Back from the regional forest service. Their patrol crews look for smoke, felling and storm damage from small clearings with no runway, so they need a fixed-wing survey drone that takes off and lands vertically. We expect to sell 50 a year, at a middle price for this class.

What they asked for:

- Four hours on patrol at 25 m/s, plus three minutes of hover per flight. In hover it needs lift of at least 1.5 times its weight, for gusts.
- Payload up to 3 kg. Their present camera turret weighs 1.2 kg, is 116 mm across and hangs from four M4 holes on a 100 mm square. It must see straight down.
- Take-off mass 30 kg.
- Span under 4.5 m and length under 3 m, to suit the clearings.
- It travels in a van with a bed 2.2 m by 1.3 m. Two people put it together on site with hex keys.
- Touchdown at up to 1.2 m/s on uneven ground. No blade may reach stubble 50 mm high, even as it settles.
- Gusts and pull-ups to 3.8 g on the wing.
- Light rain, and -10 to +40 °C.
- If any one electrical supply fails, it must still steer and stay in radio contact.
- A person coming from ahead must be able to make it safe without reaching past a propeller.

The crews carry petrol for their saws and can charge batteries at the depot.

Our side is the usual small unmanned-aircraft works. We have laminating, sheet forming, machining, printing, cutting and wiring in house, with outside suppliers for mouldings, castings, tube, motors, engines and electronics.

---

**Two ways of flying, two sources of power**

Four hours decides the layout. Hovering 30 kg on four 22 inch rotors takes an ideal 816 W each (73.6^1.5 / √(2 × 1.225 × 0.2445)), and about 5.3 kW from the battery after losses. Four hours of that is 21 kWh, or 125 kg of lithium packs at 170 Wh/kg. So a wing must carry the patrol.

For cruise I assume a glide ratio of 10, since stopped rotors and an open engine cost drag. At 32 kg the drag is 31 N. At 25 m/s and 65% propeller efficiency that is 1.2 kW. Batteries for it would weigh 28 kg, so cruise runs on petrol. With 0.3 kW for the generator the engine gives 1.5 kW, half the rating of a 61 cm³ four-stroke twin. At 0.45 kg/kWh it burns 2.7 kg in four hours, or 3.7 litres. The tank takes a metered 4.7.

Tilting rotors would save a propeller, but a petrol engine can't drive them without shafts and gears. I keep the two systems apart: four direct-drive lift motors, and a pusher behind the pod that leaves the nose to the camera.

Each lift motor gives 150 N at 82 A, 600 N in all. Hover needs about 1.9 N m a motor against 3 N m continuous. Full thrust needs about 3.6 against a 5.5 peak. Eighteen inch rotors would raise hover power by 22/18, to 6.5 kW, so I stay with 22 inch.

**Booms, wing and tail as one frame**

Two booms 1,000 mm apart carry the rotors, with the pusher between them. Rotor axes at y = 933 and -382 put the middle of the lift at 275, between the 250 where the balance point belongs and the 324 of the heaviest load. A single tail boom would have to pass the pusher's disc. With two booms, an inverted-V tail ties their ends together and needs only two moving surfaces.

The wing has 1.27 m², which asks for a lift coefficient of 0.64 at 25 m/s. At 3.8 g an outer panel lifts 335 N. Taken at x = 1,100, that puts 209 N m on the joiner at the saddle's inner face. The joiner is 25 mm tube with a 2 mm wall in 7075-T6, so the stress is 209,000 / 770 = 272 MPa against 503. Inboard of its end the 28 mm carbon spar tube would see 393 MPa alone. Two plywood spars and the skins are bonded around it to share this, and I want a proof load there.

A boom is 30 x 27 carbon tube. Front thrust acts 628 mm beyond the sleeve: 94 N m / 912 mm³ = 103 MPa.

At full deflection I estimate 0.37 N m on an aileron hinge and 0.46 N m on a ruddervator, with a hinge coefficient of 0.3. The servos stall at 1.1 N m and hold 0.4 continuously, so the ruddervators may use full travel only briefly. Horns and arms are both 27 mm.

**Skins for fifty aircraft**

Laminated sandwich skins would save perhaps 1 kg on the wing. They also cost hours of lay-up and cure for every shell. At fifty a year and a middle price I choose vacuum-formed ASA: 1 mm on the outer panels, 1.3 on the centre wing, 1.6 on the pod. Forming wants shallow open halves, so every formed body splits along the plane where it is widest. Thin plastic needs close support, so laser-cut plywood ribs and frames slot together inside.

Small shapes that would each need a mould of their own, such as winglets, hatches, saddles and horns, are printed in PA12 without tooling. Clamps and mounts are milled or turned aluminium. The tank is rotationally moulded HDPE. Motors, engine, servos, controllers, turret and carbon stock are bought.

**Petrol beside 44 volts**

The tank sits at the balance point in a painted, drained and vented bay. A front frame without windows shuts it off from the electrics, and the three leads that cross it run in tight grommets. Behind the plywood firewall stand an aluminium heat shield and four silicone buffers.

Two 12-cell, 6 Ah packs feed bus bars, then a fused switch for each boom. Full thrust draws 330 A, or 165 A a pack, which a 45 C pack bears. Lift current runs in 10 mm² pairs through the wing and 6 mm² pairs inside the booms. Five turns of slack let the connector at each boom joint come out far enough to be coupled by hand. A backup battery feeds servos, ignition, radio and the autopilot's two 5 V converters through diodes. Three locking toggles sit under the nose, outside all propeller discs.

**Coming down in stubble**

I size the legs for 1.5 m/s, above the 1.2 asked. The rear bow takes about 23.6 kg of the landing, or 26.6 J. At 36 N/mm it gives 38 mm and pushes with 1,390 N, about 6 g. Half of that on a 163 mm lever is 114 N m. The 40 x 6 section has 240 mm³, so it sees about 473 MPa against 503 for 7075-T6. The bends have a 60 mm inside radius because the hard plate is rolled cold: 3 / 63 is 4.8% strain.

Feet that drag try to tip the leg plate. The rear plate is therefore 117 mm long and stands under two 9 mm cradles 108 mm apart. Aluminium and ASA differ by about 0.25 mm over that length for a 30 K change, so it is bedded in flexible epoxy.

In such a landing the 15 kg of wing, booms and tail press on the pod with 880 N. About 800 N of it goes through the single rear wing post, because the tail hangs so far back. The plates above and below that post, and the root ribs, are 7075.

The turret's base sits on rubber buffers above its plate and is wider at the corners than the hole, so torn rubber doesn't drop it.

**Building it, and opening it again**

Pod frames and floors slot together and are bonded into the belly, then the deck closes it. The wing bolts on with three M6 screws. Booms slide in on joiner and pin, panels follow, and the tail pushes into two slit collars. The tank lifts out with the wing off. Autopilot, radio and backup battery come out through the top plate's opening, and the packs, then the power board, from under the hood. Packs and turret balance the tail, so the tail comes off before both are removed.

**Against the list from the visit**

- Four hours at 25 m/s: to be tested. The estimate uses 3.7 of 4.7 litres.
- Three minutes of hover: to be tested. I estimate 3.9 minutes at the heaviest, using 80% of the packs.
- Lift reserve: met at 30 kg, 2.0 times in mild weather and about 1.85 in the thinner air of a 40 °C day. At 34.6 kg the balance point lies forward at y = 324 and the front pair reaches its limit first. With its axes at y = 883 and the balance point at 320, the reserve at 40 °C would be only 1.46. At 933 the pair carries 706/1,315 of the weight, which gives 300 / (339 × 0.537) = 1.65 times in mild weather and about 1.51 at 40 °C. That is only 1% to spare, so the balance point and the thrust at 40 °C are still to be measured. There is little room to go further: the front discs end 20 mm behind the switches under the nose (1,232 - 933 - 279).
- Payload 3 kg and turret fit: the mounting is met, with four M4 screws on a 100 mm square and a 122 mm hole around the 116 mm turret, which tilts to straight down. The extra 1.8 kg moves the balance point to about y = 324, so trim is to be tested. With the 1.2 kg turret it is near 284, already 34 mm nose-heavy.
- Take-off mass 30 kg: missed. I estimate 27.7 kg dry with turret, 1.6 kg of leads and hoses and 2.7 kg of fuel for four hours: 32 kg. With full tank and payload it is 34.6 kg. With 3.7 kg kept for a brim-full tank, the dry budget was 26.3 kg; formed skins are part of the excess. Laminated wing skins would win back only about 1 kg, so I must ask the forest service whether it can accept up to 34.6 kg.
- Size: met, 3.9 m span against 4.5 and 2.69 m long against 3.
- Van: each piece fits the 2.2 by 1.3 m bed; stacking them all in it is to be tested. The longest piece is the pod at 1.82 m, the widest the tail at 1.09 m. Hex keys: met. Eleven socket screws join six pieces and the hood, with the centre wing left on the pod, and the rotors left on and turned fore and aft. Whether two people manage it on site is to be tried.
- Touchdown at 1.2 m/s: not yet shown on level ground. At 34.6 kg the rear bow sees about 389 MPa at the hip, against 503, but at its screws two 5.5 mm holes leave 29 of the 40 mm. The full moment there would give 537 MPa, so the share that the leg plate takes has to be worked out. On uneven ground it is missed: one rear foot may take it all on half the spring, and 389 × √2 = 550 MPa is past yield. The rear bow must be wider; by how much is to be worked out, since it then pushes harder on the pod, and landing on one foot is still to be tested. At 1.5 m/s and that mass it sees about 486 MPa, close to yield, and at 30 kg it begins to yield when the feet drag with about a quarter of the load. It is meant to give before the bonded pod, and it unscrews.
- Stubble: met with the pusher parked level, as the autopilot leaves it for landing. With a blade pointing down it stands 119 mm clear and keeps 81 if both legs sink 38 mm. If only the rear leg sinks, the disc behind it drops 65 mm and keeps 54, and a nose-up touchdown would take that too, so the parking matters.
- 3.8 g: to be tested. The joiner holds, with 314 MPa even at 34.6 kg; the spar tube and the panels' spars are to be proof-loaded.
- Rain and temperature: to be tested.
- Supply failure: met in the circuit for flight on the wing; failing each supply in turn is to be tested. In hover it is missed: one lift switch feeds both rotors of a boom, and without them the aircraft rolls over. Each boom needs a second fused feed. A single 5 V converter would end steering if it failed, so the power board carries two for the autopilot, each with its own fuse and a diode behind it. Either can give 5 A, and autopilot and sensors need 2. On the wing, with the main supply or any other converter dead, the backup keeps steering and radio alive.
- Made safe from ahead: met. The ignition and arming switches lie at y = 1,232, ahead of the front discs' edge at 1,212.
- Middle price: not costed; parts and hours at fifty a year have to be priced before release.

The model that follows doesn't have the wider rear bow or the second lift feeds yet. Those, the forest service's answer on mass and the open sums and tests above hold up its release.

design.py (build123d, millimetres) builds the pieces and their assembly, and ends with product, the parts list, where each made piece names the folder of its shop programs. Its other words: bodies: what moves as one, the first standing still; joins: how the copies of a body hold; joints: a tree, each at 0 in the pose drawn; loops: pins that close a linkage; cables: drawn only; order: each copy with the way it comes from, and how far; show: about six seconds of the product at work; carries: the load of its use; yearly: how many are made in a year; spec: the ratings, loads, sizes and flows of such a product; drives: what moves each axis; tools: tool points with their payload; balances: it walks, flies, swims or balances. Part 1 of 5:

FILE: design.py
"""VTOL fixed-wing survey drone: four lift rotors on two booms, a petrol pusher, an inverted-V tail.

+y is forward, from the trailing edge of the outer wing panels.
"""

from bisect import bisect
from functools import cache
from math import acos, atan2, copysign, cos, degrees, hypot, pi, radians, sin, sqrt, tan

from build123d import *


# ---------------------------------------------------------------- sizes

WING_Z = 430  # chord plane over the floor: the pusher's disc clears it by 119, and up to 15 degrees nose up
BOOM_X, BOOM_DROP = 500, 24
THRUST_Z = WING_Z - 70  # the engine's axis, and the seam of the pod
SKIN, CENTRE_SKIN, POD_WALL = 1, 1.3, 1.6
PLY, THICK_PLY, HEAVY_PLY = 4, 6, 9  # birch plywood
BOND, RIM = 0.1, 0.08  # glue line; the rim of a formed shell stops so far short of its parting plane
PROUD, SEALANT = 0.2, 0.4  # room for the scatter of formed sheet under a screw; bead under a cover
TE_R = 1.5  # trailing edges are rounded
TRIM_R = 3.5  # corners of routed openings

# A panel: (thickness, camber), then its stations (x, leading edge y, trailing edge y).
SADDLE_HALF = 25
CENTRE_END, PANEL_ROOT, PANEL_TIP = BOOM_X - SADDLE_HALF, BOOM_X + SADDLE_HALF, 1838
WING_FOIL, TAIL_FOIL = (0.13, 0.02), (0.10, 0)  # NACA 2413 and 0010
BOOM_CHORD, TIP_CHORD = 372, 222
CENTRE = (WING_FOIL, ((-CENTRE_END, BOOM_CHORD, 0), (-76, 530, -30), (76, 530, -30), (CENTRE_END, BOOM_CHORD, 0)))
OUTER = (WING_FOIL, ((PANEL_ROOT, BOOM_CHORD, 0), (PANEL_TIP, TIP_CHORD, 0)))
SADDLE = (WING_FOIL, ((-SADDLE_HALF, BOOM_CHORD, 0), (SADDLE_HALF, BOOM_CHORD, 0)))
TAIL_SPAN, TAIL_SLOPE = 642, 40  # along the panel, from the boom's axis
TAIL = (TAIL_FOIL, ((0, -748, -1040), (TAIL_SPAN, -1018, -1191)))

# Winglet: a bend of this radius and angle, then a straight blade; rows are (length along it, leading edge, trailing edge).
WINGLET_R, WINGLET_CANT, WINGLET_WALL = 58, 68, 1.4
WINGLET_ROWS = ((0, TIP_CHORD, 0), (25, 212, 0), (50, 165, -2), (70, 124, -5), (215, 44, -30))
SPIGOT = 10  # lap of the printed ends inside the skins
GLUE_RELIEF = 1.5  # groove at the root of the nose cap's spigot

# Wing structure
CENTRE_RIBS, ROOT_RIB_T = (80, 165, 250, 335, CENTRE_END - 58, CENTRE_END - 2), 3
CENTRE_WINDOWS, CENTRE_WINDOW = (122, 208, 292, 376), 44  # in the spars, between the ribs
CENTRE_SPARS = (330, 135)
OUTER_RIBS = (PANEL_ROOT + 2, PANEL_ROOT + 58, 738, 892, 1100, 1318, 1490, 1680)
MAIN_SPAR = ((PANEL_ROOT + PLY + 0.25, 308), (PANEL_TIP - SPIGOT - 1, 185))
REAR_SPAR = ((PANEL_ROOT + PLY + 0.1, 130), (PANEL_TIP - SPIGOT - 1, 96))
CAP_W, CAP_T = 10, 2  # carbon strips on the main spar
NOSE_TUBE, NOSE_TUBE_Z = (6, 4), 0.1  # inside the leading edge, behind the seam of the skins
DRAIN_D, WING_DRAINS = 3, ((445, 127), (556, 120))  # centre wing, outer panel
RIB_CHORD, LEAD_SLOT, LEAD_HOLE = 8, (32, 11), 18
RIB_GROMMET = (1.5, 3.5, 1.5)  # groove and flange outside the slot, the flange's thickness
JOINER_AT, JOINER_D, JOINER_WALL, JOINER_SPAN = (230, 8), 25, 2, (-270, 330)
SOCKET_TUBE, JOINER_NOSE = (28, 25.2), (17, 10)
PIN_AT, PIN_D, PIN_HALF, LOCK_X = (108, 6), 10, 60, 35
PIN_SOCKET, PIN_SOCKET_L, PIN_SLOT, PIN_SLOT_L, PIN_DRILL = 16, 60, (12, 10.1), 37, 9.5  # the slot lets the pin lie 1 fore or aft
LOCK_SLOT, LEAD_IN = (6.5, 4.5), 0.8
PLUG_AT, PLUG = (170, 9), (40, 16)  # keyed plugs on both faces of a saddle
WING_BOLTS = ((57, 462), (-57, 462), (0, 43))
BOLT_PLATE_Z = -2  # underside of the plates that the wing bolts bear on
BOLT_PLATES = ((470, 48, 4), (48, 36, 6))  # y, length, thickness
DISH_D, DISH_BODY, DISH_HOLE, DISH_DEPTH, DISH_RIM = 36, 29, 14, 3, 0.8
BOLT_TUBE_D = 16
MAIN_PLUG, MAIN_PLUG_AT = (64, 18), (0, 476)

# Antenna hatches
HATCH_AT, HATCH, HATCH_SCREWS, HATCH_OPENING = (1577, 153), (98, 68), (87, 57), (72, 44)
COVER_T, FRAME_T, PILOT_HOLE, DOME = 1.2, 6.5, 1.7, (68, 48, 8)
ANTENNA = (25, 8)

# Control surfaces: stations (x, hinge y, trailing edge y, nose radius), the aileron's from the middle of its hinge, the ruddervator's in its panel.
AILERON_HINGE, AILERON_Z, AILERON_R, AILERON_TRAVEL = 88, 4.2, 11, 20
AILERON_GAP = 1.5  # at each end, for scatter and warmth
AILERON_X = (OUTER_RIBS[3] + PLY / 2 + AILERON_GAP, OUTER_RIBS[5] - PLY / 2 - AILERON_GAP)
AILERON_HALF = (AILERON_X[1] - AILERON_X[0]) / 2
AILERON = tuple((x, 0, -AILERON_HINGE, AILERON_R) for x in (-AILERON_HALF, AILERON_HALF))
TAIL_ROOT, TAIL_TIP, RUDDER_TRAVEL = 22, 620, 25  # the skins of the tail run between these
RUDDER = ((TAIL_ROOT + 1.4, -947, -1045.5, 9), (TAIL_TIP - 5, -1120, -1185, 5.1))
SHROUD = 4  # the fixed skins end so far ahead of a hinge
HORN_CAP, END_CAP, HORN_X, HORN_T = 14, 3, 7.5, 4
PIVOT_D, PIVOT_L = 3, 20
HINGE_X, HINGE_BLOCK, HINGE_SLOT, HINGE_NOTCH = 320, (28, 24), 6, 8  # a ruddervator's middle hinge
HINGE_ARM, HINGE_EYE, HINGE_FOOT = (4, 5), 7, (24, 1.2, 9)
ARM, LINK = 27, 66  # servo arm and horn; pushrod
BALL_W = 6
SERVO, SERVO_AXIS, SERVO_LUGS = (35, 30, 10), 7.5, (-11.5, 26.5)
SERVO_PLUG, SERVO_PLUG_Y = (4, 9, 5), 12  # on the back of the case
SERVO_X = HORN_T / 2 + BALL_W + 3  # face of the servo, from the horn's middle
COVER_AT, COVER, COVER_SCREWS, COVER_OPENING = (28, LINK + 7.5), (66, 70), (56, 60), (48, 50)

# Tail structure
TAIL_RIBS, TAIL_TUBE, TAIL_TUBE_AT = (215, 410), (12, 10), 0.2
TAIL_SOCKET = ((-740, 16.5), (-752, 18), (-830, 18), (-900, 16.5), (-970, 11.5), (-1045, 3))
TONGUE, TONGUE_Y, APEX_BOLT = (19, 40, 6), -1092, (632, -1102)
APEX_BOSS, APEX_Y, APEX_TOP = (42, 58), -1078, 19

# Booms
BOOM_D, BOOM_BORE = 30, 27
MOTOR_Y = (933, -382)
COLLAR_Y, TAIL_TUBE_END = -200, -835
SLEEVE_D, SLEEVE_WALL, SLEEVE_Y, PORT = 34, 1.9, (45, 305), (16, 56)
TUBE_GAP, MOUNT_GAP = 35, 18  # the tubes stop so far from a port's middle
SADDLE_SPLIT = 75  # the saddle is printed in two lengths
SADDLE_ROWS = ((-60, 16.5, -7.5, -40.5), (-25, 18, -2, -42), (20, 21, 8, -43), (90, 20, 0, -43), (300, 20, 0, -43), (375, 23, 4, -43), (410, 20, -2, -42), (440, 16.5, -7.5, -40.5))
SHELL_R, SHELL_Y, SHELL_GAP, FLANGE, SHELL_FILLET = 17, (-138, 73), 0.5, 5, 3
LUG_X, LUG_R, FLANGE_X = 22, 4, 19
CLAMP_Y, SEAT_Y = (-128, -102, -76, 45, 64), (-24, 24)
LEAD_WINDOW = (18, 26)
SEAT, SEAT_TOP, SEAT_CHANNEL, SEAT_R, SEAT_HOLE = (53, 60), 26, (37, 21), 4, 20
MOTOR_D, MOTOR_H, MOTOR_PCD, ROTOR_PCD = 88, 45, 40, 20
ROTOR_HUB, ROTOR_PLATE = (34, 10), (30, 2)
ROTOR_ANGLES = (-30, -28, 0, -10)
ESC, ESC_Z, ESC_SCREWS = (14, 72, 36), 4, (14, 16)
COLLAR_L, COLLAR_R, COLLAR_EAR, COLLAR_SCREW, COLLAR_LUG = 80, 17.5, (29, 7), (23.5, 22), 18
COLLAR_BORE, COLLAR_SLIT, COLLAR_FILLET, COLLAR_FLAT = 30.04, 1.6, 5.5, 17
SPIGOT_D, SPIGOT_BORE = 26.85, 24  # of all that is bonded into a boom tube
BOOM_SPIGOT = ((7, 58), (-7, -58))  # each end's shoulder and length, from the collar's middle
TAIL_SPLICE, PLUG_SPIGOT = ((60, 60), (-MOUNT_GAP, -50)), (-MOUNT_GAP, -40)  # from the motor's axis
MOUNT_LOCK_Y, MOUNT_LOCK_Z, MOUNT_LOCK_SEAT, LOCK_HOLE = 50, 16.5, 8, 4.2
# Blades: (radius, chord, thickness, angle)
ROTOR_BLADE = ((10, 22, 8, 0), (40, 34, 6, 20), (80, 50, 5, 20), (125, 54, 4.2, 15), (170, 49, 3.4, 11), (215, 40, 2.6, 9), (255, 28, 2, 7.5), (279, 10, 1.2, 7))
PUSHER_BLADE = ((10, 28, 17, 0), (40, 28, 13, 32), (75, 37, 9, 29), (115, 42, 7, 21), (155, 39, 5.5, 16), (195, 31, 4, 13), (225, 20, 2.8, 11), (241, 7, 1.5, 10))
ROTOR_CAMBER, PUSHER_CAMBER = 0.3, 0.15  # of the thickness
PUSHER_HUB = (44, 20)

# Pod rows: y, half width, height over the seam, depth under it, half width of the flat top, of the flat bottom.
POD_ROWS = (
    (-65, 60, 62, 68, 32, 28), (-25, 64, 66, 90, 36, 30), (40, 70, 61, 122, 42, 35), (110, 74, 55, 140, 46, 40),
    (195, 77, 49, 140, 49, 40), (306, 79, 43, 140, 52, 40), (418, 79, 41, 140, 54, 40), (474, 79, 43, 140, 54, 40),
    (510, 79, 50, 140, 54, 40), (545, 79, 63, 140, 54, 40), (585, 80, 72, 140, 54, 40), (780, 82, 72, 140, 54, 40),
    (920, 87, 72, 140, 52, 40), (1020, 96, 68, 138, 44, 40), (1110, 101, 56, 130, 30, 36), (1185, 92, 43, 110, 16, 26),
    (1255, 62, 29, 72, 7, 12), (1320, 30, 17, 32, 3, 4), (1368, 7, 6, 6, 1, 1))
POD_END, HOOD_Y, NOSE_Y, NOSE_TIP = POD_ROWS[0][0], 778, 1320, POD_ROWS[-1][0]
POD_DRAFT, POD_FULLNESS = 4, 0.72
PROBE = (9, 185)
TOP_PLATE_Y, TOP_OPENING, TOP_PLATE, TOP_SCREWS = 680, (74, 160), (100, 184, 3), (44, (-81, -27, 27, 81))
PUCK, PUCK_Y, BEACON, BEACON_Y = (46, 18), -52, (26, 14), 58
HOOD_SCREW_Y = 885

# Inside the pod. Heights are from the seam.
FLOOR_Z, TANK_FLOOR_Z, SHELF_Z, POST_PLATE_Z, CAMERA_PLATE_Z = -122, -116, -28, 18, -54
TAB = 60
FIREWALL_Y = POD_END + THICK_PLY / 2
LEG_Y, LEG_FRAMES = (759, 150), 19  # front, rear; a frame stands on the front leg plate so far ahead of its middle, and one behind
CRADLE_BEHIND, CRADLE_AHEAD = 17, 82  # from the rear bow's middle to the faces of the two cradles on its plate
LEG_CRADLE_Y, TANK_CRADLE_Y = LEG_Y[1] - CRADLE_BEHIND - HEAVY_PLY / 2, LEG_Y[1] + CRADLE_AHEAD + HEAVY_PLY / 2
TANK_REAR_Y, TANK_FRONT_Y, AVIONICS_Y, BATTERY_Y, NOSE_FRAME_Y = 70, 438, 522, 998, 1200
SEAM_STRIP = (15, 1)
SEAM_BAYS = ((FIREWALL_Y + 1, TANK_REAR_Y), (TANK_REAR_Y, TANK_FRONT_Y), (AVIONICS_Y, HOOD_Y), (HOOD_Y, BATTERY_Y), (BATTERY_Y, NOSE_FRAME_Y))
HOOD_TONGUE, HOOD_TONGUE_Z, HOOD_TILT = (14, 8, 4), 8, 8  # the hood's aft end is lifted by this angle, and the tongue drawn out of the nose cap
SIDE_HOLES = ((56, 8), (56, -6), (-56, 8))  # x, z: ignition, throttle and generator leads pass the tank
NOSE_LEADS = ((64, -50), (68, -16))  # x, z: where leads pass hood frame and battery frame
HOSE_Z, FEED_X, VENT_X, FILL_X = 48, -18, 18, -31  # where the hoses pass the frame behind the tank
ELBOW_X, ELBOW_Y, ELBOW_HOSE_Z = 22, 114, -116  # filler and vent in the belly
POD_DRAINS, POD_DRAIN_D = (58, 116, 250, 428, 540, 900), 6  # at the lowest point of each bay
BAY_VENTS, BAY_VENT = (-20, 400), (36, 8)  # air sweeps the fuel bay
POST_D, POST_FLANGE, POST_TAP, REAR_POST_PLATE_T = 14, (24, 3), 12, 4
TANK, TANK_Y, TANK_R, TANK_WALL, NECK, NECK_Y = (114, 356, 142), 254, 28, 2.5, (36, 10), -129
TANK_STRAPS, STRAP, TANK_OPENING, TANK_PLAY = (215, 370), (20, 1), (120, 362), 2
STARTER_Y, STARTER_FLANGE, STARTER_BOSS, STARTER_SCREWS, STARTER_FRAME = 480, (66, 74, 4), (40, 50, 14), (56, 64), (72, 76, 4)
PACK, PACK_X, PACK_Y, PACK_STRAPS, HOOD_POST_D = (50, 195, 74), 33, 890, (830, 945), 12
POWER_PLUG, POLE_X, PACK_PLUG_X, PACK_PLUG_Z, FUSES, FUSES_Z, PANEL_FLANGE = (30, 15), 7, 22, -4, (30, 14, 20), 16, 2  # in the hood frame
BUS, BUS_Y, BUS_POST_X, BUS_POST_H = (96, 14, 5), (722, 690), 42, (10, 30)  # plus, minus; under the top plate
BUS_LUGS = (PACK_PLUG_X + POLE_X, POLE_X - PACK_PLUG_X, 0)  # right pack, left pack, fuse holder
CABLE_LUG, RING_TERMINAL = (11, 1.5, 7, 8, 20), (9.5, 0.8, 4.9, 7.3, 17.8)  # palm, its thickness, barrel, its two ends
SHELF_SLOT_Y, SHELF_WINDOW = 645, (56, 725)  # ways of the leads
BOARD, BOARD_CORNER, BOARD_Y, BOARD_HOLES, STANDOFF = (100, 166, 1.6), 3, 685, (70, 144), 10
BOARD_PLUGS = {"in": (-22, -76), "right servos": (44, 2), "left servos": (44, -24), "throttle": (44, -50), "ignition switch": (44, -66), "ignition": (44, -76),
               "autopilot": (44, 28), "radio": (44, 54), "payload": (22, 75), "beacon": (10, 75), "backup": (-22, 76), "backup switch": (-44, 75)}
WELL, WELL_R, WELL_Y, WELL_Z, WELL_WALL, SWITCH_PITCH = (66, 30), 7, 1232, -58, 2, 20  # recess of the switches, in the chin
CAMERA_Y, CAMERA_Z, CAMERA_R, TURRET_R, CAMERA_BUFFERS = 1098, -165, 55, 58, 50
RAIL_X, RAIL_H, RAIL_TAB = 68, 24, 12

# Legs: spring bows that taper toward their feet. At 1.5 m/s the rear one gives about 38 mm, which is 6 g.
LEG_W, LEG_TIP_W, LEG_T, LEG_TOE = 40, 20, 6, 28
LEG_R = 10 * LEG_T  # inside, at hips and ankles: the hard plate is rolled cold
LEG_TOP = (58, 80)  # front, rear: to the hip's corner; the seat is flat under its screws
LEG_SLOPE, LEG_SCREWS = (40, 73), (16, 11)
LEG_BREAK = 0.3  # all cut edges of a bow are broken so far
LEG_PLATE, LEG_HOLE, FOOT, FOOT_STUD = (70, 46, 6), 5.5, (30, 30), (6, 15)
REAR_LEG_PLATE_L = CRADLE_BEHIND + CRADLE_AHEAD + 2 * HEAVY_PLY
TENON_X, TENON_W, TENON_PLAY = 25, 8, 0.2  # of the cradles, in the ends of the rear leg plate
LEG_BED = 0.2  # flexible epoxy between the rear leg plate and the belly, which grows more with heat

# Engine, from its mounting face
BUFFER, BUFFER_STUD, SMALL_BUFFER, BUFFER_AT = (20, 20, 6), 18, (15, 15, 4), (34, 30)
SHIELD_T, SHIELD_TOP, SHIELD_BREAK = 0.5, 39, 0.2  # the edges of its open face are broken
ENGINE_PLATE, ENGINE_BOLTS = (96, 94, 4), 24
ENGINE_Y = POD_END - SHIELD_T - BUFFER[1] - ENGINE_PLATE[2]
CYLINDER_Y, PUSHROD_Y, GENERATOR_Y, DRIVER_Y = -63, -108, -150, -188
THROTTLE_AT, THROTTLE_TRAVEL = (-17, -LINK - 1, -70), 37.5

LOW = (Align.CENTER, Align.CENTER, Align.MIN)
HIGH = (Align.CENTER, Align.CENTER, Align.MAX)


# ---------------------------------------------------------------- lines and surfaces

def between(rows, x):
    """The row at x, on straight lines through the rows."""
    k = min(max(bisect([r[0] for r in rows], x) - 1, 0), len(rows) - 2)
    t = (x - rows[k][0]) / (rows[k + 1][0] - rows[k][0])
    return [a + (b - a) * t for a, b in zip(rows[k][1:], rows[k + 1][1:])]


def faired(rows, x):
    """The row at x, on smooth curves through the rows that never overshoot them."""
    k = min(max(bisect([r[0] for r in rows], x) - 1, 0), len(rows) - 2)
    h = rows[k + 1][0] - rows[k][0]
    t, out = (x - rows[k][0]) / h, []
    for i in range(1, len(rows[0])):
        p, q, r = ((rows[j + 1][i] - rows[j][i]) / (rows[j + 1][0] - rows[j][0]) for j in (max(k - 1, 0), k, min(k + 1, len(rows) - 2)))
        m0, m1 = (2 * a * b / (a + b) if a * b > 0 else 0 for a, b in ((p, q), (q, r)))
        out.append((1 + 2 * t) * (1 - t) ** 2 * rows[k][i] + t * (1 - t) ** 2 * h * m0 + t * t * (3 - 2 * t) * rows[k + 1][i] + t * t * (t - 1) * h * m1)
    return out


def steps(a, b, n):
    return [a + (b - a) * k / n for k in range(n + 1)]


def corners(w, h, centre=(0, 0)):
    return [(centre[0] + i * w / 2, centre[1] + j * h / 2) for i in (-1, 1) for j in (-1, 1)]


def spline(points):
    return Edge.make_spline(points, parameters=steps(0, 1, len(points) - 1))


def closed(*runs):
    """One wire through runs of edges, with a straight line from each run's end to the next one's start."""
    edges = []
    for run, following in zip(runs, runs[1:] + runs[:1]):
        edges += run
        if (run[-1] @ 1 - following[0] @ 0).length > 1e-5:
            edges.append(Edge.make_line(run[-1] @ 1, following[0] @ 0))
    return Wire(edges)


def back(run):
    return [e.reversed(reconstruct=True) for e in run[::-1]]


def foil_point(foil, le, te, s, side, inset=0):
    """(y, height) on a NACA four-digit section, s from 0 at the nose to 1 at the tail, moved inward by inset."""
    def plain(s):
        u = s * s
        thick = 5 * foil[0] * (0.2969 * s - 0.126 * u - 0.3516 * u ** 2 + 0.2843 * u ** 3 - 0.1036 * u ** 4)
        camber = foil[1] * ((0.8 * u - u * u) / 0.16 if u < 0.4 else (0.2 + 0.8 * u - u * u) / 0.36)
        return Vector(le - u * (le - te - TE_R), (le - te) * (thick + side * camber) + TE_R * u)
    way = (plain(s + 1e-4) - plain(s - 1e-4)).normalized()
    return plain(s).X - inset * way.Y, plain(s).Y + inset * way.X


@cache
def foil_rows(panel, x, side, inset):
    return [foil_point(panel[0], *between(panel[1], x), s, side, inset) for s in steps(1, 0, 150)]


def skin_of(panel):
    return CENTRE_SKIN if panel is CENTRE else SKIN


def surface(panel, x, y, side, inset=0):
    """z of a panel's upper (1) or lower (-1) surface."""
    return side * between(foil_rows(panel, x, side, inset), y)[0]


def foil_run(panel, x, side, inset):
    """One side of a panel's section, from nose to tail."""
    le, te = between(panel[1], x)
    r = TE_R - inset
    points = [(x, y, side * z) for y, z in (foil_point(panel[0], le, te, s, side, inset) for s in steps(0, 1, 16)[1:-1])]
    shoulder = (x, te + TE_R, side * r)
    return [spline([(x, le - inset, 0), *points, shoulder]),
            Edge.make_three_point_arc(shoulder, (x, te + TE_R - r / sqrt(2), side * r / sqrt(2)), (x, te + inset, 0))]


def flap_run(flap, x, side, inset):
    """One side of a control surface's section: round nose, straight flank, round tail."""
    hinge, te, nose = between(flap, x)
    lean = acos((TE_R - nose) / (hinge - te - TE_R))
    on = lambda y, r, a: (x, y + (r - inset) * cos(a), side * (r - inset) * sin(a))
    return [Edge.make_three_point_arc(*(on(hinge, nose, a) for a in (0, lean / 2, lean))),
            Edge.make_line(on(hinge, nose, lean), on(te + TE_R, TE_R, lean)),
            Edge.make_three_point_arc(*(on(te + TE_R, TE_R, a) for a in (lean, (lean + pi) / 2, pi)))]


def stations(rows, x0, x1):
    return [x0, *(r[0] for r in rows[1:-1] if x0 < r[0] < x1), x1]


def whole_section(run, shape, x, inset=0):
    return closed(run(shape, x, 1, inset), back(run(shape, x, -1, inset)))


def panel_body(panel, x0, x1, inset=0):
    return Solid.make_loft([whole_section(foil_run, panel, x, inset) for x in stations(panel[1], x0, x1)], ruled=True)


def flap_body(flap, x0, x1, inset=0):
    return Solid.make_loft([whole_section(flap_run, flap, x, inset) for x in (x0, x1)], ruled=True)


def shell(run, shape, places, side, wall):
    """A formed half shell through sections; its rim stops just short of the parting plane."""
    with BuildPart() as p:
        add(Solid.make_loft([closed(run(shape, x, side, 0), back(run(shape, x, side, wall))) for x in places], ruled=True))
        split(bisect_by=Plane.XY.offset(side * RIM), keep=Keep.TOP if side > 0 else Keep.BOTTOM)
    return p.part


def pod_points(y, side, inset=0, reach=0):
    """(x, height) from the seam round the right shoulder to the flat; with reach, the smallest section within that distance."""
    def plain(y, t, reach=0):
        w, top, bottom, flat_top, flat_bottom = map(min, faired(POD_ROWS, y - reach), faired(POD_ROWS, y + reach))
        h, f = (top, flat_top) if side > 0 else (bottom, flat_bottom)
        lean = POD_FULLNESS * h * tan(radians(POD_DRAFT))
        poles = (Vector(w, 0), Vector(w - lean, POD_FULLNESS * h), Vector(f + POD_FULLNESS * (w - lean - f), h), Vector(f, h))
        return sum((p * k for p, k in zip(poles, ((1 - t) ** 3, 3 * t * (1 - t) ** 2, 3 * t * t * (1 - t), t ** 3))), Vector())
    points = []
    for t in steps(0, 1, 8):
        way = (plain(y, t + 1e-4) - plain(y, t - 1e-4)).normalized()
        out = Vector(way.Y, -way.X)
        point = plain(y, t, reach) - out * inset * hypot(1, out.dot(plain(y + 0.5, t) - plain(y - 0.5, t)))
        points.append((point.X, point.Y if t else 0))
    return points


def pod_run(reach, y, side, inset, rim=0):
    """The top (1) or bottom (-1) of the pod's section, from right to left."""
    right = [(x, y, side * max(z, rim)) for x, z in pod_points(y, side, inset, reach)]
    left = [(-x, y, z) for x, y, z in right[::-1]]
    return [spline(right), Edge.make_line(right[-1], left[0]), spline(left)]


def pod_room(y0, y1, side, inset=POD_WALL + 1.5 * BOND):
    """A short length of the room inside the pod's top (1) or bottom (-1)."""
    return Solid.make_loft([closed(pod_run(0, y, side, inset)) for y in steps(y0, y1, 4)])


def eased(a, b, n):
    """Stations that lie closer toward both ends, which keeps a long loft fair."""
    return [a + (b - a) * (t + (1 - cos(pi * t)) / 2) / 2 for t in steps(0, 1, n)]


POD_SECTIONS = {"belly": eased(POD_END, NOSE_Y, 64), "deck": eased(POD_END, HOOD_Y - 0.2, 46), "hood": eased(HOOD_Y + 0.2, NOSE_Y, 28)}
POD_TOP, POD_BOTTOM = faired(POD_ROWS, TOP_PLATE_Y)[1], -faired(POD_ROWS, TOP_PLATE_Y)[2]


def opening(w, h, at, r=TRIM_R, turn=0):
    """A rounded rectangle in plan; a circle if it is no larger than its corners."""
    with BuildSketch() as s:
        with Locations(Location(at, turn)):
            Circle(r) if w == h == 2 * r else RectangleRounded(w, h, r)
    return s.face()


def hole(d, at):
    return opening(d, d, at, d / 2)


def pierced(part, openings):
    with BuildPart() as p:
        add(part)
        for face in openings:
            extrude(face, amount=200, both=True, mode=Mode.SUBTRACT)
    return p.part


def mirrored(part, about=Plane.YZ):
    with BuildPart() as p:
        add(part)
        mirror(about=about, mode=Mode.REPLACE)
    return p.part


def plate(sketch, thickness=PLY):
    """A flat piece, half of its thickness on each side of z = 0."""
    with BuildPart() as p:
        extrude(sketch, amount=thickness / 2, both=True)
    return p.part


def tube(d, bore, length):
    with BuildPart() as p:
        Cylinder(d / 2, length, align=LOW)
        Cylinder(bore / 2, length, align=LOW, mode=Mode.SUBTRACT)
    return p.part


def turned(profile):
    """A round piece about z, from (radius, z) points."""
    with BuildPart() as p:
        with BuildSketch(Plane.XZ):
            Polygon(*profile, align=None)
        revolve(axis=Axis.Z)
    return p.part


def facing(origin, z, x=None):
    return Location(Plane(origin, x_dir=x, z_dir=z))


# ---------------------------------------------------------------- control linkages: frames on a hinge, at the horn

RUDDER_SWEEP = degrees(atan2(RUDDER[1][1] - RUDDER[0][1], RUDDER[1][0] - RUDDER[0][0]))
AILERON_HORN = Location((AILERON_X[0] + HORN_X, AILERON_HINGE, AILERON_Z))
RUDDER_HORN = Location((RUDDER[0][0] + HORN_X, between(RUDDER, RUDDER[0][0] + HORN_X)[0], 0), RUDDER_SWEEP)
AILERON_DROOP = degrees(atan2(AILERON_Z, AILERON_HINGE))
MIDDLE_HINGE = Location((HINGE_X, between(RUDDER, HINGE_X)[0], 0), RUDDER_SWEEP)


def in_plan(frame, x, y):
    at = (frame * Pos(x, y)).position
    return at.X, at.Y


def cover_plan(horn, size, r=TRIM_R):
    return opening(*size, in_plan(horn, *COVER_AT), r, horn.orientation.Z)


def cover_screws(horn):
    return [in_plan(horn, *c) for c in corners(*COVER_SCREWS, COVER_AT)]


def screw_seat(panel, x, y, side):
    """z of the flat under a cover screw's head."""
    return surface(panel, x, y, side) + side * (SEALANT + COVER_T + 0.7)


# ---------------------------------------------------------------- skins

def aileron_bay():
    return opening(AILERON_X[1] - AILERON_X[0] + 2 * AILERON_GAP, AILERON_HINGE + SHROUD + 12, (sum(AILERON_X) / 2, (AILERON_HINGE + SHROUD - 12) / 2))


def rudder_bay():
    return opening(680, 130, in_plan(RUDDER_HORN, 305, SHROUD - 65), turn=RUDDER_SWEEP)


@cache
def openings():
    """What is routed out of each formed shell, in plan."""
    lock = lambda x: hole(8, (x, PIN_AT[0]))
    posts = [hole(POST_D + 1, at) for at in WING_BOLTS] + [opening(MAIN_PLUG[0] + 5, MAIN_PLUG[1] + 5, MAIN_PLUG_AT)]
    servo = lambda horn: [cover_plan(horn, COVER_OPENING), *(hole(3, at) for at in cover_screws(horn))]
    return {
        "centre upper": [*(hole(DISH_BODY + 2, at) for at in WING_BOLTS), lock(BOOM_X - LOCK_X), lock(LOCK_X - BOOM_X)],
        "centre lower": [*posts, *(hole(DRAIN_D, (side * WING_DRAINS[0][0], WING_DRAINS[0][1])) for side in (1, -1))],
        "panel upper": [lock(BOOM_X + LOCK_X), opening(*HATCH_OPENING, HATCH_AT), *(hole(3, at) for at in corners(*HATCH_SCREWS, HATCH_AT)), aileron_bay()],
        "panel lower": [*servo(AILERON_HORN), aileron_bay(), hole(DRAIN_D, WING_DRAINS[1])],
        "tail upper": [rudder_bay()],
        "tail lower": [*servo(RUDDER_HORN), rudder_bay()],
        "ruddervator": [opening(HINGE_NOTCH, 16, in_plan(MIDDLE_HINGE, 0, 10), turn=RUDDER_SWEEP)],
        "deck": [*posts, opening(*TANK_OPENING, (0, TANK_Y), TANK_R - 2), opening(*TOP_OPENING, (0, TOP_PLATE_Y)),
                 *(hole(3.4, (x, TOP_PLATE_Y + y)) for x, y in top_screws())],
        "hood": [hole(4.5, (0, HOOD_SCREW_Y))],
        "belly": [hole(2 * TURRET_R + 10, (0, CAMERA_Y)), opening(*WELL, (0, WELL_Y), WELL_R), starter_opening(), *(hole(3.4, at) for at in starter_screws()),
                  *(hole(6.2, at) for at in elbows()), *(hole(LEG_HOLE, at) for y in LEG_Y for at in leg_screws(y)),
                  *(hole(POD_DRAIN_D, (0, y)) for y in POD_DRAINS), *(opening(*BAY_VENT, (0, y)) for y in BAY_VENTS)],
    }


def top_screws():
    return [(side * TOP_SCREWS[0], y) for side in (1, -1) for y in TOP_SCREWS[1]]


def elbows():
    """Filler, then vent."""
    return [(side * ELBOW_X, ELBOW_Y) for side in (-1, 1)]


def starter_opening(y=STARTER_Y):
    return opening(STARTER_BOSS[0] + 2, STARTER_BOSS[1] + 2, (0, y))


def starter_screws(y=STARTER_Y):
    return corners(*STARTER_SCREWS, (0, y))


def switches():
    """Ignition, lift drives, backup battery."""
    return [(k * SWITCH_PITCH, WELL_Y) for k in (1, 0, -1)]


def leg_screws(y=0):
    return corners(2 * LEG_SCREWS[0], 2 * LEG_SCREWS[1], (0, y))


SKIN_SPANS = {"centre": (CENTRE, -CENTRE_END, CENTRE_END), "panel": (OUTER, PANEL_ROOT, PANEL_TIP), "tail": (TAIL, TAIL_ROOT, TAIL_TIP)}


@cache
def skin(name, side):
    panel, x0, x1 = SKIN_SPANS[name]
    return pierced(shell(foil_run, panel, stations(panel[1], x0, x1), side, skin_of(panel)), openings()[f"{name} {'upper' if side > 0 else 'lower'}"])


def make_centre_upper_skin():
    return skin("centre", 1)


def make_centre_lower_skin():
    return skin("centre", -1)


def make_right_upper_skin():
    return skin("panel", 1)


def make_right_lower_skin():
    return skin("panel", -1)


def make_left_upper_skin():
    return mirrored(make_right_upper_skin())


def make_left_lower_skin():
    return mirrored(make_right_lower_skin())


def make_left_tail_upper_skin():
    return skin("tail", 1)


def make_left_tail_lower_skin():
    return skin("tail", -1)


def make_right_tail_upper_skin():
    return mirrored(make_left_tail_upper_skin())


def make_right_tail_lower_skin():
    return mirrored(make_left_tail_lower_skin())


def flap_span(flap):
    return [flap[0][0] + HORN_CAP + BOND, flap[1][0] - END_CAP - BOND]


AILERON_SKIN_HALF = (flap_span(AILERON)[1] - flap_span(AILERON)[0]) / 2


def make_aileron_skin():
    """Top and bottom of both ailerons."""
    return shell(flap_run, AILERON, (-AILERON_SKIN_HALF, AILERON_SKIN_HALF), 1, SKIN)


def make_ruddervator_skin_a():
    """Top of the left ruddervator, bottom of the right one."""
    return pierced(shell(flap_run, RUDDER, flap_span(RUDDER), 1, SKIN), openings()["ruddervator"])


def make_ruddervator_skin_b():
    return pierced(shell(flap_run, RUDDER, flap_span(RUDDER), -1, SKIN), openings()["ruddervator"])


def pod_shell(name, side):
    sections = [closed(pod_run(0, y, side, 0, RIM), back(pod_run(0, y, side, POD_WALL, RIM))) for y in POD_SECTIONS[name]]
    return pierced(Solid.make_loft(sections), openings()[name])


def make_belly():
    return pod_shell("belly", -1)


def make_deck():
    return pod_shell("deck", 1)


def make_hood():
    return pod_shell("hood", 1)


# ---------------------------------------------------------------- printed ends, fairings and covers

def make_nose_cap():
    """Bonded into the belly, so that the pitot tube stays when the hood comes off; a pocket takes the hood's tongue"""
    with BuildPart() as p:
        add(Solid.make_loft([whole_section(pod_run, 0, y) for y in steps(NOSE_Y + 2 * BOND, NOSE_TIP, 4)]))
        add(pod_room(NOSE_Y - SPIGOT, NOSE_Y - GLUE_RELIEF, -1))
        extrude(Face(closed(pod_run(0, NOSE_Y + 1, -1, POD_WALL + 2 * BOND))), amount=GLUE_RELIEF + 2, dir=(0, -1, 0))
        with Locations((0, NOSE_Y, HOOD_TONGUE_Z + HOOD_TONGUE[2] + 0.3)):
            Box(HOOD_TONGUE[0] + 1, 2 * HOOD_TONGUE[1] + 2, HOOD_TONGUE[2] + 2, align=HIGH, mode=Mode.SUBTRACT)
        with Locations(facing((0, NOSE_Y, 0), (0, 1, 0))):
            Cylinder(PROBE[0] / 2 + BOND, 100, mode=Mode.SUBTRACT)
    return p.part


def make_hood_tongue():
    """Bonded under the hood's front end, which it holds down"""
    with BuildPart() as p:
        with Locations((0, NOSE_Y, HOOD_TONGUE_Z)):
            Box(24, 40, 20, align=LOW)
        add(pod_room(NOSE_Y - 16, NOSE_Y, 1), mode=Mode.INTERSECT)
        with Locations((0, NOSE_Y, HOOD_TONGUE_Z)):
            Box(HOOD_TONGUE[0], 2 * HOOD_TONGUE[1], HOOD_TONGUE[2], align=LOW)
        chamfer(p.faces().sort_by(Axis.Y)[-1].edges(), 1)
    return p.part


def make_switch_well():
    """Recesses the three switches under the nose, where they are reached from ahead, outside all propeller discs"""
    plan = lambda margin: opening(WELL[0] + 2 * margin, WELL[1] + 2 * margin, (0, WELL_Y), WELL_R + margin)
    span = (WELL_Y - WELL[1], WELL_Y + WELL[1])
    with BuildPart() as p:
        extrude(plan(6).moved(Pos(0, 0, -20)), amount=-100)
        add(pod_room(*span, -1, POD_WALL + WELL_WALL), mode=Mode.SUBTRACT)
        extrude(plan(WELL_WALL).moved(Pos(0, 0, WELL_Z + WELL_WALL)), amount=-100)
        add(pod_room(*span, -1), mode=Mode.INTERSECT)
        extrude(plan(0).moved(Pos(0, 0, WELL_Z)), amount=-100, mode=Mode.SUBTRACT)
        with Locations([(*at, WELL_Z) for at in switches()]):
            Hole(3.15)
    return p.part


def seam_strip(k):
    """A cut length of stock strip that laps the pod's seam on the inside, from frame to frame, and is sprung to the wall as it is bonded.
    Under the hood it is bonded to the belly only, and keeps rain out"""
    half, thickness = SEAM_STRIP[0] / 2, SEAM_STRIP[1]

    def section(y):
        flanks = [[(z, x) for x, z in pod_points(y, side, POD_WALL + 1.5 * BOND)] for side in (1, -1)]
        outside = [(min(between(flank, abs(z))[0] for flank in flanks), y, z) for z in (-half, 0, half)]
        return Wire.make_polygon([*outside, *((x - thickness, y, z) for x, y, z in outside[::-1])])
    return Solid.make_loft([section(y) for y in steps(SEAM_BAYS[k][0] + PLY, SEAM_BAYS[k][1] - PLY, 12)])


def winglet_section(s, wall=0):
    """The section at s along the winglet; with a wall, the room inside it."""
    bend = min(s / WINGLET_R, radians(WINGLET_CANT))
    place = Pos(PANEL_TIP + BOND, 0, WINGLET_R) * Rot(0, -degrees(bend), 0) * Pos(s - bend * WINGLET_R, 0, -WINGLET_R)
    le, te = faired(WINGLET_ROWS, s) if s < WINGLET_ROWS[-2][0] else between(WINGLET_ROWS, s)
    panel = (WING_FOIL, ((0, le, te), (1, le, te)))
    if wall:
        return (Plane.YZ * rib_outline(panel, 0, te + 0.16 * (le - te), le - 0.08 * (le - te), 0, wall)).outer_wire().moved(place)
    return whole_section(foil_run, panel, 0).moved(place)


@cache
def make_right_winglet():
    knee, tip = WINGLET_ROWS[-2][0], WINGLET_ROWS[-1][0]
    with BuildPart() as p:
        add(Solid.make_loft([winglet_section(s) for s in eased(0, knee, 10)]))
        add(Solid.make_loft([winglet_section(s) for s in (knee, tip)], ruled=True))
        extrude(Plane.YZ.offset(PANEL_TIP + BOND) * rib_outline(OUTER, PANEL_TIP, 12, TIP_CHORD - 3, 0), amount=-SPIGOT)
        rooms = [winglet_section(s, WINGLET_WALL + (SKIN + BOND) * max(1 - s / knee, 0)) for s in (*eased(0, knee, 10), tip - 15)]
        add(Solid.make_loft([rooms[0].moved(Pos(-SPIGOT - 1, 0, 0)), *rooms], ruled=True), mode=Mode.SUBTRACT)
    return p.part


def make_left_winglet():
    return mirrored(make_right_winglet())


@cache
def saddle():
    """The dark band of wing section between centre wing and outer panel, faired into the boom."""
    half = SADDLE_HALF - 0.2
    on_boom = lambda y: facing((0, y, -BOOM_DROP), (0, 1, 0))
    with BuildPart() as p:
        for y in steps(SADDLE_ROWS[0][0], SADDLE_ROWS[-1][0], 20):
            w, top, bottom = faired(SADDLE_ROWS, y)
            with BuildSketch(Plane.XZ.offset(-y)):
                with Locations((0, (top + bottom) / 2)):
                    Ellipse(w, (top - bottom) / 2)
        loft()
        add(panel_body(SADDLE, -half, half, -0.4))
        with BuildSketch(Plane.YZ):  # rooms under the top skin
            for y0, y1 in ((SADDLE_SPLIT + 3, 99), (117, 143), (197, 213), (247, 300), (303, 356)):
                add(rib_outline(SADDLE, 0, y0, y1, 0, 1.6))
            with Locations((0, -5)):
                Rectangle(2 * BOOM_CHORD, 40, align=(Align.CENTER, Align.MAX), mode=Mode.SUBTRACT)
            with Locations(JOINER_AT):
                Circle(JOINER_D / 2 + BOND)
            with Locations(PIN_AT):
                Circle(PIN_D / 2 + BOND)
            with Locations(PLUG_AT):
                RectangleRounded(PLUG[0] + 2 * BOND, PLUG[1] + 2 * BOND, 2)
        extrude(amount=SADDLE_HALF, both=True, mode=Mode.SUBTRACT)
        with Locations(on_boom(0)):
            Cylinder(BOOM_D / 2 + BOND, 1000, mode=Mode.SUBTRACT)
        with Locations(on_boom(SLEEVE_Y[0] - BOND)):
            Cylinder(SLEEVE_D / 2 + BOND, SLEEVE_Y[1] - SLEEVE_Y[0] + 2 * BOND, align=LOW, mode=Mode.SUBTRACT)
        with Locations((0, PLUG_AT[0], PLUG_AT[1] + 4)):  # the leads drop into the boom
            Box(PORT[0] + 6, PLUG[0] + 8, 28, align=HIGH, mode=Mode.SUBTRACT)
    return p.part


def make_saddle():
    with BuildPart() as p:
        add(saddle())
        split(bisect_by=Plane.XZ.offset(-SADDLE_SPLIT), keep=Keep.BOTTOM)
    return p.part


def make_saddle_fairing():
    with BuildPart() as p:
        add(saddle())
        split(bisect_by=Plane.XZ.offset(BOND - SADDLE_SPLIT), keep=Keep.TOP)
    return p.part


def patch(panel, plan, side, inset, thickness):
    """A plate that follows a panel's surface inside the outline plan; a negative thickness goes inward."""
    box = plan.bounding_box()
    solid = Solid.make_loft([closed(foil_run(panel, x, side, inset)) for x in (box.min.X - 2, box.max.X + 2)], ruled=True)
    outer, inner = (solid.moved(Pos(0, 0, side * t)) for t in (max(thickness, 0), min(thickness, 0)))
    with BuildPart() as p:
        extrude(plan.moved(Pos(0, 0, side * 2)), amount=60, dir=(0, 0, side))
        add(outer, mode=Mode.INTERSECT)
        add(inner, mode=Mode.SUBTRACT)
    return p.part


def cover_frame(panel, plan, window, screws, side):
    """Bonded inside a skin, to take a cover's screws."""
    return pierced(patch(panel, plan, side, SKIN + BOND, -FRAME_T), [window, *(hole(PILOT_HOLE, at) for at in screws)])


def cover(panel, plan, screws, side):
    with BuildPart() as p:
        add(patch(panel, plan, side, -SEALANT, COVER_T))
        for x, y in screws:
            with Locations(facing((x, y, screw_seat(panel, x, y, side)), (0, 0, side))):
                Cylinder(2.8, 1.2, align=HIGH)
                Hole(1.3, 4)
    return p.part


HATCH_Z = surface(OUTER, *HATCH_AT, 1)


@cache
def make_right_hatch():
    """A dome over the wing's satellite antenna."""
    with BuildPart() as p:
        add(cover(OUTER, opening(*HATCH, HATCH_AT, 6), corners(*HATCH_SCREWS, HATCH_AT), 1))
        for inset, mode in ((0, Mode.ADD), (COVER_T, Mode.SUBTRACT)):
            for shrink, z in ((0, -4 - inset), (3, DOME[2] / 2), (12, DOME[2] + COVER_T - inset)):
                with BuildSketch(Plane.XY.offset(HATCH_Z + z)):
                    with Locations(HATCH_AT):
                        RectangleRounded(DOME[0] - shrink - 2 * inset, DOME[1] - shrink - 2 * inset, 18 - shrink / 2 - inset)
            loft(mode=mode)
        add(panel_body(OUTER, HATCH_AT[0] - HATCH[0], HATCH_AT[0] + HATCH[0], -SEALANT), mode=Mode.SUBTRACT)
    return p.part


def make_left_hatch():
    return mirrored(make_right_hatch())


@cache
def make_right_hatch_frame():
    return cover_frame(OUTER, opening(*HATCH, HATCH_AT), opening(*HATCH_OPENING, HATCH_AT), corners(*HATCH_SCREWS, HATCH_AT), 1)


def make_left_hatch_frame():
    return mirrored(make_right_hatch_frame())


def servo_cover(panel, horn):
    """Carries its servo on two posts; the arm stands out through a slot"""
    with BuildPart() as p:
        add(cover(panel, cover_plan(horn, COVER, 5), cover_screws(horn), -1))
        for y in SERVO_LUGS:
            post = horn * Pos(SERVO_X + SERVO[0] / 2, LINK + y, -1)
            with Locations(post):
                Box(10, 7, post.position.Z - surface(panel, post.position.X, post.position.Y, -1) + COVER_T / 2, align=HIGH)
                Hole(PILOT_HOLE / 2, 9)
        extrude(opening(5, 28, in_plan(horn, SERVO_X - 1.5, LINK), 1, horn.orientation.Z), amount=-40, mode=Mode.SUBTRACT)
    return p.part


def servo_frame(panel, horn):
    return cover_frame(panel, cover_plan(horn, COVER), cover_plan(horn, COVER_OPENING), cover_screws(horn), -1)


def make_right_servo_cover():
    return servo_cover(OUTER, AILERON_HORN)


def make_left_servo_cover():
    return mirrored(make_right_servo_cover())


def make_right_servo_frame():
    return servo_frame(OUTER, AILERON_HORN)


def make_left_servo_frame():
    return mirrored(make_right_servo_frame())


def make_left_tail_servo_cover():
    return servo_cover(TAIL, RUDDER_HORN)


def make_right_tail_servo_cover():
    return mirrored(make_left_tail_servo_cover())


def make_left_tail_servo_frame():
    return servo_frame(TAIL, RUDDER_HORN)


def make_right_tail_servo_frame():
    return mirrored(make_left_tail_servo_frame())


def on_hinge(flap, x):
    """A frame on a control surface's hinge, z along it toward the tip."""
    return facing((x, between(flap, x)[0], 0), (flap[1][0] - flap[0][0], flap[1][1] - flap[0][1], 0), (0, 0, 1))


def flap_cap(flap, end, horn=None):
    """Closes a control surface at its root (0) or tip (1) and takes the pivot pin; the root's cap carries the horn."""
    x, way, length = flap[end][0], 1 - 2 * end, END_CAP if end else HORN_CAP
    with BuildPart() as p:
        add(flap_body(flap, *sorted((x, x + way * length))))
        add(flap_body(flap, *sorted((x + way * length / 2, x + way * (length + SPIGOT))), SKIN + BOND))
        if horn:
            with BuildSketch(Plane(horn * Location(Plane.YZ))):
                Polygon((-5, -3), (-21, -3), (-4, -ARM - 2), (4.2, -ARM + 1.5), (-3, -ARM / 2), align=None)
                with Locations((0, -ARM)):
                    Circle(5)
                    Circle(1.55, mode=Mode.SUBTRACT)
            extrude(amount=HORN_T / 2, both=True)
        with Locations(on_hinge(flap, x)):
            Cylinder(PIVOT_D / 2 + 0.12, 2 * PIVOT_L + 14, mode=Mode.SUBTRACT)
    return p.part


def make_right_aileron_horn():
    return flap_cap(AILERON, 0, Pos(HORN_X - AILERON_HALF, 0, 0) * Rot(-AILERON_DROOP, 0, 0))


def make_left_aileron_horn():
    return mirrored(make_right_aileron_horn())


def make_aileron_cap():
    return flap_cap(AILERON, 1)


def make_left_ruddervator_horn():
    return flap_cap(RUDDER, 0, RUDDER_HORN)


def make_right_ruddervator_horn():
    return mirrored(make_left_ruddervator_horn())


def make_ruddervator_cap():
    return flap_cap(RUDDER, 1)

def make_hinge_block():
    """Bonded between a ruddervator's skins at half span; its cheeks hold the pin of the middle hinge"""
    with BuildPart() as p:
        add(flap_body(RUDDER, HINGE_X - HINGE_BLOCK[0], HINGE_X + HINGE_BLOCK[0], SKIN + BOND))
        with Locations(MIDDLE_HINGE):
            Box(HINGE_BLOCK[0], 2 * HINGE_BLOCK[1], 30, mode=Mode.INTERSECT)
        with Locations(MIDDLE_HINGE * Pos(0, -HINGE_EYE / 2 - 1, 0)):
            Box(HINGE_SLOT, 30, 30, align=(Align.CENTER, Align.MIN, Align.CENTER), mode=Mode.SUBTRACT)
        with Locations(on_hinge(RUDDER, HINGE_X)):
            Cylinder(PIVOT_D / 2 + 0.05, 2 * HINGE_BLOCK[0], mode=Mode.SUBTRACT)
    return p.part


def make_hinge_bracket():
    """About the middle hinge; its foot is bonded to the tail's spar while the ruddervator hangs on its end pins"""
    reach = (spar_y(TAIL_SPAR, HINGE_X) - MIDDLE_HINGE.position.Y) * cos(radians(RUDDER_SWEEP)) - PLY / 2 - 1.5 * BOND
    with BuildPart() as p:
        with BuildSketch(Plane.YZ):
            Circle(HINGE_EYE / 2)
            Rectangle(reach, HINGE_ARM[1], align=(Align.MIN, Align.CENTER))
            Circle(PIVOT_D / 2 + 0.12, mode=Mode.SUBTRACT)
        extrude(amount=HINGE_ARM[0] / 2, both=True)
        with Locations((0, reach, 0)):
            Box(*HINGE_FOOT, align=(Align.CENTER, Align.MAX, Align.CENTER))
    return p.part


def tail_tube_y(x):
    le, te = between(TAIL[1], x)
    return le - TAIL_TUBE_AT * (le - te)


TAIL_TUBE_X = (TAIL_ROOT - 1, TAIL_TIP + 2)
TAIL_TUBE_RUN = Vector(TAIL_TUBE_X[1] - TAIL_TUBE_X[0], tail_tube_y(TAIL_TUBE_X[1]) - tail_tube_y(TAIL_TUBE_X[0]), 0)
ON_TAIL_TUBE = facing((TAIL_TUBE_X[0], tail_tube_y(TAIL_TUBE_X[0]), 0), TAIL_TUBE_RUN, (0, 0, 1))


def tail_end(x0, x1, lap):
    """A length of the tail's section, with a spigot from x = lap[0] to lap[1], and a hole for the spar tube."""
    with BuildPart() as p:
        add(panel_body(TAIL, x0, x1))
        add(Solid.make_loft([(Plane.YZ.offset(x) * rib_outline(TAIL, x, between(RUDDER, x)[0] + 20, between(TAIL[1], x)[0] - 3, 0)).outer_wire() for x in lap], ruled=True))
        with Locations(ON_TAIL_TUBE * Pos(0, 0, -BOND)):
            Cylinder(TAIL_TUBE[0] / 2 + BOND, TAIL_TUBE_RUN.length + 2 * BOND, align=LOW, mode=Mode.SUBTRACT)
    return p.part


def make_tail_socket():
    """The root of a tail panel, bonded on the end of its boom."""
    with BuildPart() as p:
        with BuildSketch():
            with BuildLine():
                flank = Spline([(-r, y) for y, r in TAIL_SOCKET[2:]], tangents=((0, -1), (0.1, -1)))
                Polyline(flank @ 1, (0, TAIL_SOCKET[-1][0]), (0, TAIL_SOCKET[0][0]), *((-r, y) for y, r in TAIL_SOCKET[:3]))
            make_face()
        revolve(axis=Axis.Y)
        add(tail_end(1, TAIL_ROOT - BOND, (TAIL_ROOT - 1, TAIL_ROOT + SPIGOT)))
        with Locations(facing((0, TAIL_TUBE_END - BOND, 0), (0, 1, 0))):
            Cylinder(BOOM_D / 2 + BOND, 120, align=LOW, mode=Mode.SUBTRACT)
            Cylinder(10, 45, align=HIGH, mode=Mode.SUBTRACT)
        with BuildSketch(Plane.YZ):  # way of the leads
            with Locations((TAIL_TUBE_END - 32, 0)):
                SlotOverall(66, 14)
        extrude(amount=TAIL_ROOT + SPIGOT, mode=Mode.SUBTRACT)
        with Locations(on_hinge(RUDDER, 0)):
            Cylinder(PIVOT_D / 2 + 0.05, 70, mode=Mode.SUBTRACT)
    return p.part


APEX_BOLT_SEAT = TONGUE[2] / 2 + 2.5


def make_tail_tip():
    """The top end of a tail panel, with a pocket for the apex fitting's tongue."""
    with BuildPart() as p:
        add(tail_end(TAIL_TIP + BOND, TAIL_SPAN, (TAIL_TIP - SPIGOT, TAIL_TIP + 1)))
        with Locations((TAIL_SPAN, TONGUE_Y, 0)):
            Box(2 * TONGUE[0] + 1, TONGUE[1] + 0.3, TONGUE[2] + 0.3, mode=Mode.SUBTRACT)
        for side in (1, -1):
            with Locations(facing((*APEX_BOLT, side * APEX_BOLT_SEAT), (0, 0, side))):
                Cylinder(4.5, 10, align=LOW, mode=Mode.SUBTRACT)
                Hole(1.7, APEX_BOLT_SEAT)
        with Locations(on_hinge(RUDDER, TAIL_SPAN)):
            Cylinder(PIVOT_D / 2 + 0.05, 90, mode=Mode.SUBTRACT)
        with Locations(facing((TAIL_SPAN, LAMP_LEAD_Y, 0), (1, 0, 0))):  # lamp lead
            Cylinder(2.5, 100, mode=Mode.SUBTRACT)
    return p.part


APEX_X = BOOM_X / cos(radians(TAIL_SLOPE))  # where the two panels' chord planes meet
LAMP_Y, LAMP_Z, LAMP_LEAD_Y = APEX_Y - APEX_BOSS[1] / 2 + 2, 7, -1064


def make_apex_fitting():
    """A ribbed oval boss with a tongue in each tail panel."""
    left = Rot(0, -TAIL_SLOPE, 0) * Pos(-APEX_X, 0, 0)
    with BuildPart() as p:
        with BuildSketch(Plane.XY.offset(APEX_TOP)):
            with Locations((0, APEX_Y)):
                Ellipse(APEX_BOSS[0] / 2, APEX_BOSS[1] / 2)
        extrude(amount=-APEX_TOP - 12)
        fillet(p.edges().group_by(Axis.Z)[-1], 4)
        with Locations((0, APEX_Y, APEX_TOP)):
            with GridLocations(7, 0, 2, 1):
                Box(3, APEX_BOSS[1], 8, mode=Mode.SUBTRACT)
        with Locations(left * Pos(TAIL_SPAN + 0.2, APEX_Y, 9.5)):
            Box(60, 100, 60, align=(Align.MAX, Align.CENTER, Align.MAX), mode=Mode.SUBTRACT)
        with Locations(left * Pos(TAIL_SPAN - TONGUE[0], TONGUE_Y, 0)):
            Box(TONGUE[0] + 4, *TONGUE[1:], align=(Align.MIN, Align.CENTER, Align.CENTER))
        with Locations(left * Pos(*APEX_BOLT, 0)):
            Cylinder(1.7, TONGUE[2], mode=Mode.SUBTRACT)
        split(bisect_by=Plane.YZ, keep=Keep.BOTTOM)
        mirror(about=Plane.YZ)
        with Locations(facing((0, LAMP_Y, LAMP_Z), (0, -1, 0))):  # flat for the lamp, and the way of its lead
            Cylinder(7.2, 10, align=LOW, mode=Mode.SUBTRACT)
            Hole(2.5, LAMP_LEAD_Y - LAMP_Y)
        with Locations((0, LAMP_LEAD_Y - 1, LAMP_Z + 3)):
            Box(18, 10, 30, align=HIGH, mode=Mode.SUBTRACT)
    return p.part


# ---------------------------------------------------------------- ribs and spars

def rib_outline(panel, x, y0, y1, reach=PLY / 2, inset=None):
    """The room inside a panel's skins from y0 to y1, as a face in (y, z)."""
    le, inset = between(panel[1], x)[0], inset or skin_of(panel) + BOND
    ys = [le - s * s for s in steps(sqrt(le - y0), sqrt(le - y1), 12)]
    runs = [[spline([(y, side * min(side * surface(panel, x + dx, y, side, inset) for dx in (-reach, reach))) for y in ys])] for side in (1, -1)]
    return Face(closed(runs[1], back(runs[0])))


def middle(panel, x, y):
    return (surface(panel, x, y, 1) + surface(panel, x, y, -1)) / 2


def spar_y(spar, x):
    return between(spar, x)[0]


def rib(panel, x, span, windows, laps=(), holes=(), thickness=PLY):
    """span and windows: (y from, y to); laps: y of the spars that cross it from below; holes: further faces."""
    with BuildSketch() as s:
        add(rib_outline(panel, x, *span))
        for y0, y1 in windows:
            top = min(surface(panel, x, y, 1) for y in (y0, y1)) - RIB_CHORD
            bottom = max(surface(panel, x, y, -1) for y in (y0, y1)) + RIB_CHORD
            with Locations(((y0 + y1) / 2, (top + bottom) / 2)):
                RectangleRounded(y1 - y0, top - bottom, min(6, 0.45 * (top - bottom)), mode=Mode.SUBTRACT)
        for y in laps:
            with Locations((y, middle(panel, x, y) + BOND)):
                Rectangle(PLY + 0.3, 60, align=(Align.CENTER, Align.MAX), mode=Mode.SUBTRACT)
        for face in holes:
            add(face, mode=Mode.SUBTRACT)
    return plate(s.sketch, thickness)


def square(w, h, at):
    return Face(Wire.make_rect(w + 2 * BOND, h + 2 * BOND)).moved(Pos(at))


def tube_hole():
    return hole(SOCKET_TUBE[0] + 2 * BOND, JOINER_AT)


def pin_socket_hole():
    return square(PIN_SOCKET, PIN_SOCKET, PIN_AT)


def plug_hole():
    return opening(PLUG[0] + 2 * BOND, PLUG[1] + 2 * BOND, PLUG_AT, 2)


def pivot_hole():
    return hole(PIVOT_D + BOND, (AILERON_HINGE, AILERON_Z))


def round_holes(panel, x, ys):
    """A rib that carries shear between tube and spars has no long windows, only holes of 0.4 of its depth."""
    return [hole(round(0.4 * (surface(panel, x, y, 1) - surface(panel, x, y, -1))), (y, middle(panel, x, y))) for y in ys]


def lead_slot(margin=0):
    return opening(*(size + 2 * margin for size in LEAD_SLOT), (PLUG_AT[0], PLUG_AT[1] + 1), 5 + margin)


def centre_rib(k, lightened, holes, windows=(), thickness=PLY):
    le, te = between(CENTRE[1], CENTRE_RIBS[k] + PLY / 2)
    return rib(CENTRE, CENTRE_RIBS[k], (te + 14, le - NOSE_TUBE[0] - 2.5), windows, CENTRE_SPARS, [tube_hole(), *round_holes(CENTRE, CENTRE_RIBS[k], lightened), *holes], thickness)


def make_centre_root_rib():
    """Of aluminium: in a landing it carries booms and tail from the spars out to the rear bolt plate."""
    slots = [square(length - 20, thickness, (y, BOLT_PLATE_Z + thickness / 2)) for y, length, thickness in BOLT_PLATES]
    return centre_rib(0, (80, 108), [lead_slot(RIB_GROMMET[0]), *slots], ((255, 315), (345, 440)), ROOT_RIB_T)


def make_centre_inner_rib():
    return centre_rib(1, (), (), ((65, 122), (148, 205), (255, 317), (343, 445)))


def make_centre_middle_rib():
    return centre_rib(2, (100, 270, 303, 362, 398), [lead_slot()])


def make_centre_outer_rib():
    return centre_rib(3, (), (), ((75, 122), (148, 205), (255, 317), (343, 390)))


def make_centre_socket_rib():
    return centre_rib(4, (285,), [lead_slot(), pin_socket_hole()])


def make_centre_end_rib():
    return centre_rib(5, (285,), [pin_socket_hole(), plug_hole()])


def outer_rib(k, aft, windows, holes=()):
    """From y = aft to the main spar; without aft it begins at the rear spar."""
    x = OUTER_RIBS[k]
    rear = spar_y(REAR_SPAR, x)
    return rib(OUTER, x, (aft or rear + PLY / 2 + 0.15, spar_y(MAIN_SPAR, x) - PLY / 2 - 0.25), windows, [rear] if aft else [], holes)


def make_panel_root_rib():
    return rib(OUTER, OUTER_RIBS[0], (14, BOOM_CHORD - 4), (), (), [tube_hole(), pin_socket_hole(), plug_hole()])


def make_panel_socket_rib():
    return outer_rib(1, 14, (), [tube_hole(), pin_socket_hole(), hole(LEAD_HOLE, (176, PLUG_AT[1]))])


def make_panel_inner_rib():
    return outer_rib(2, 14, ((140, 206),), [tube_hole()])
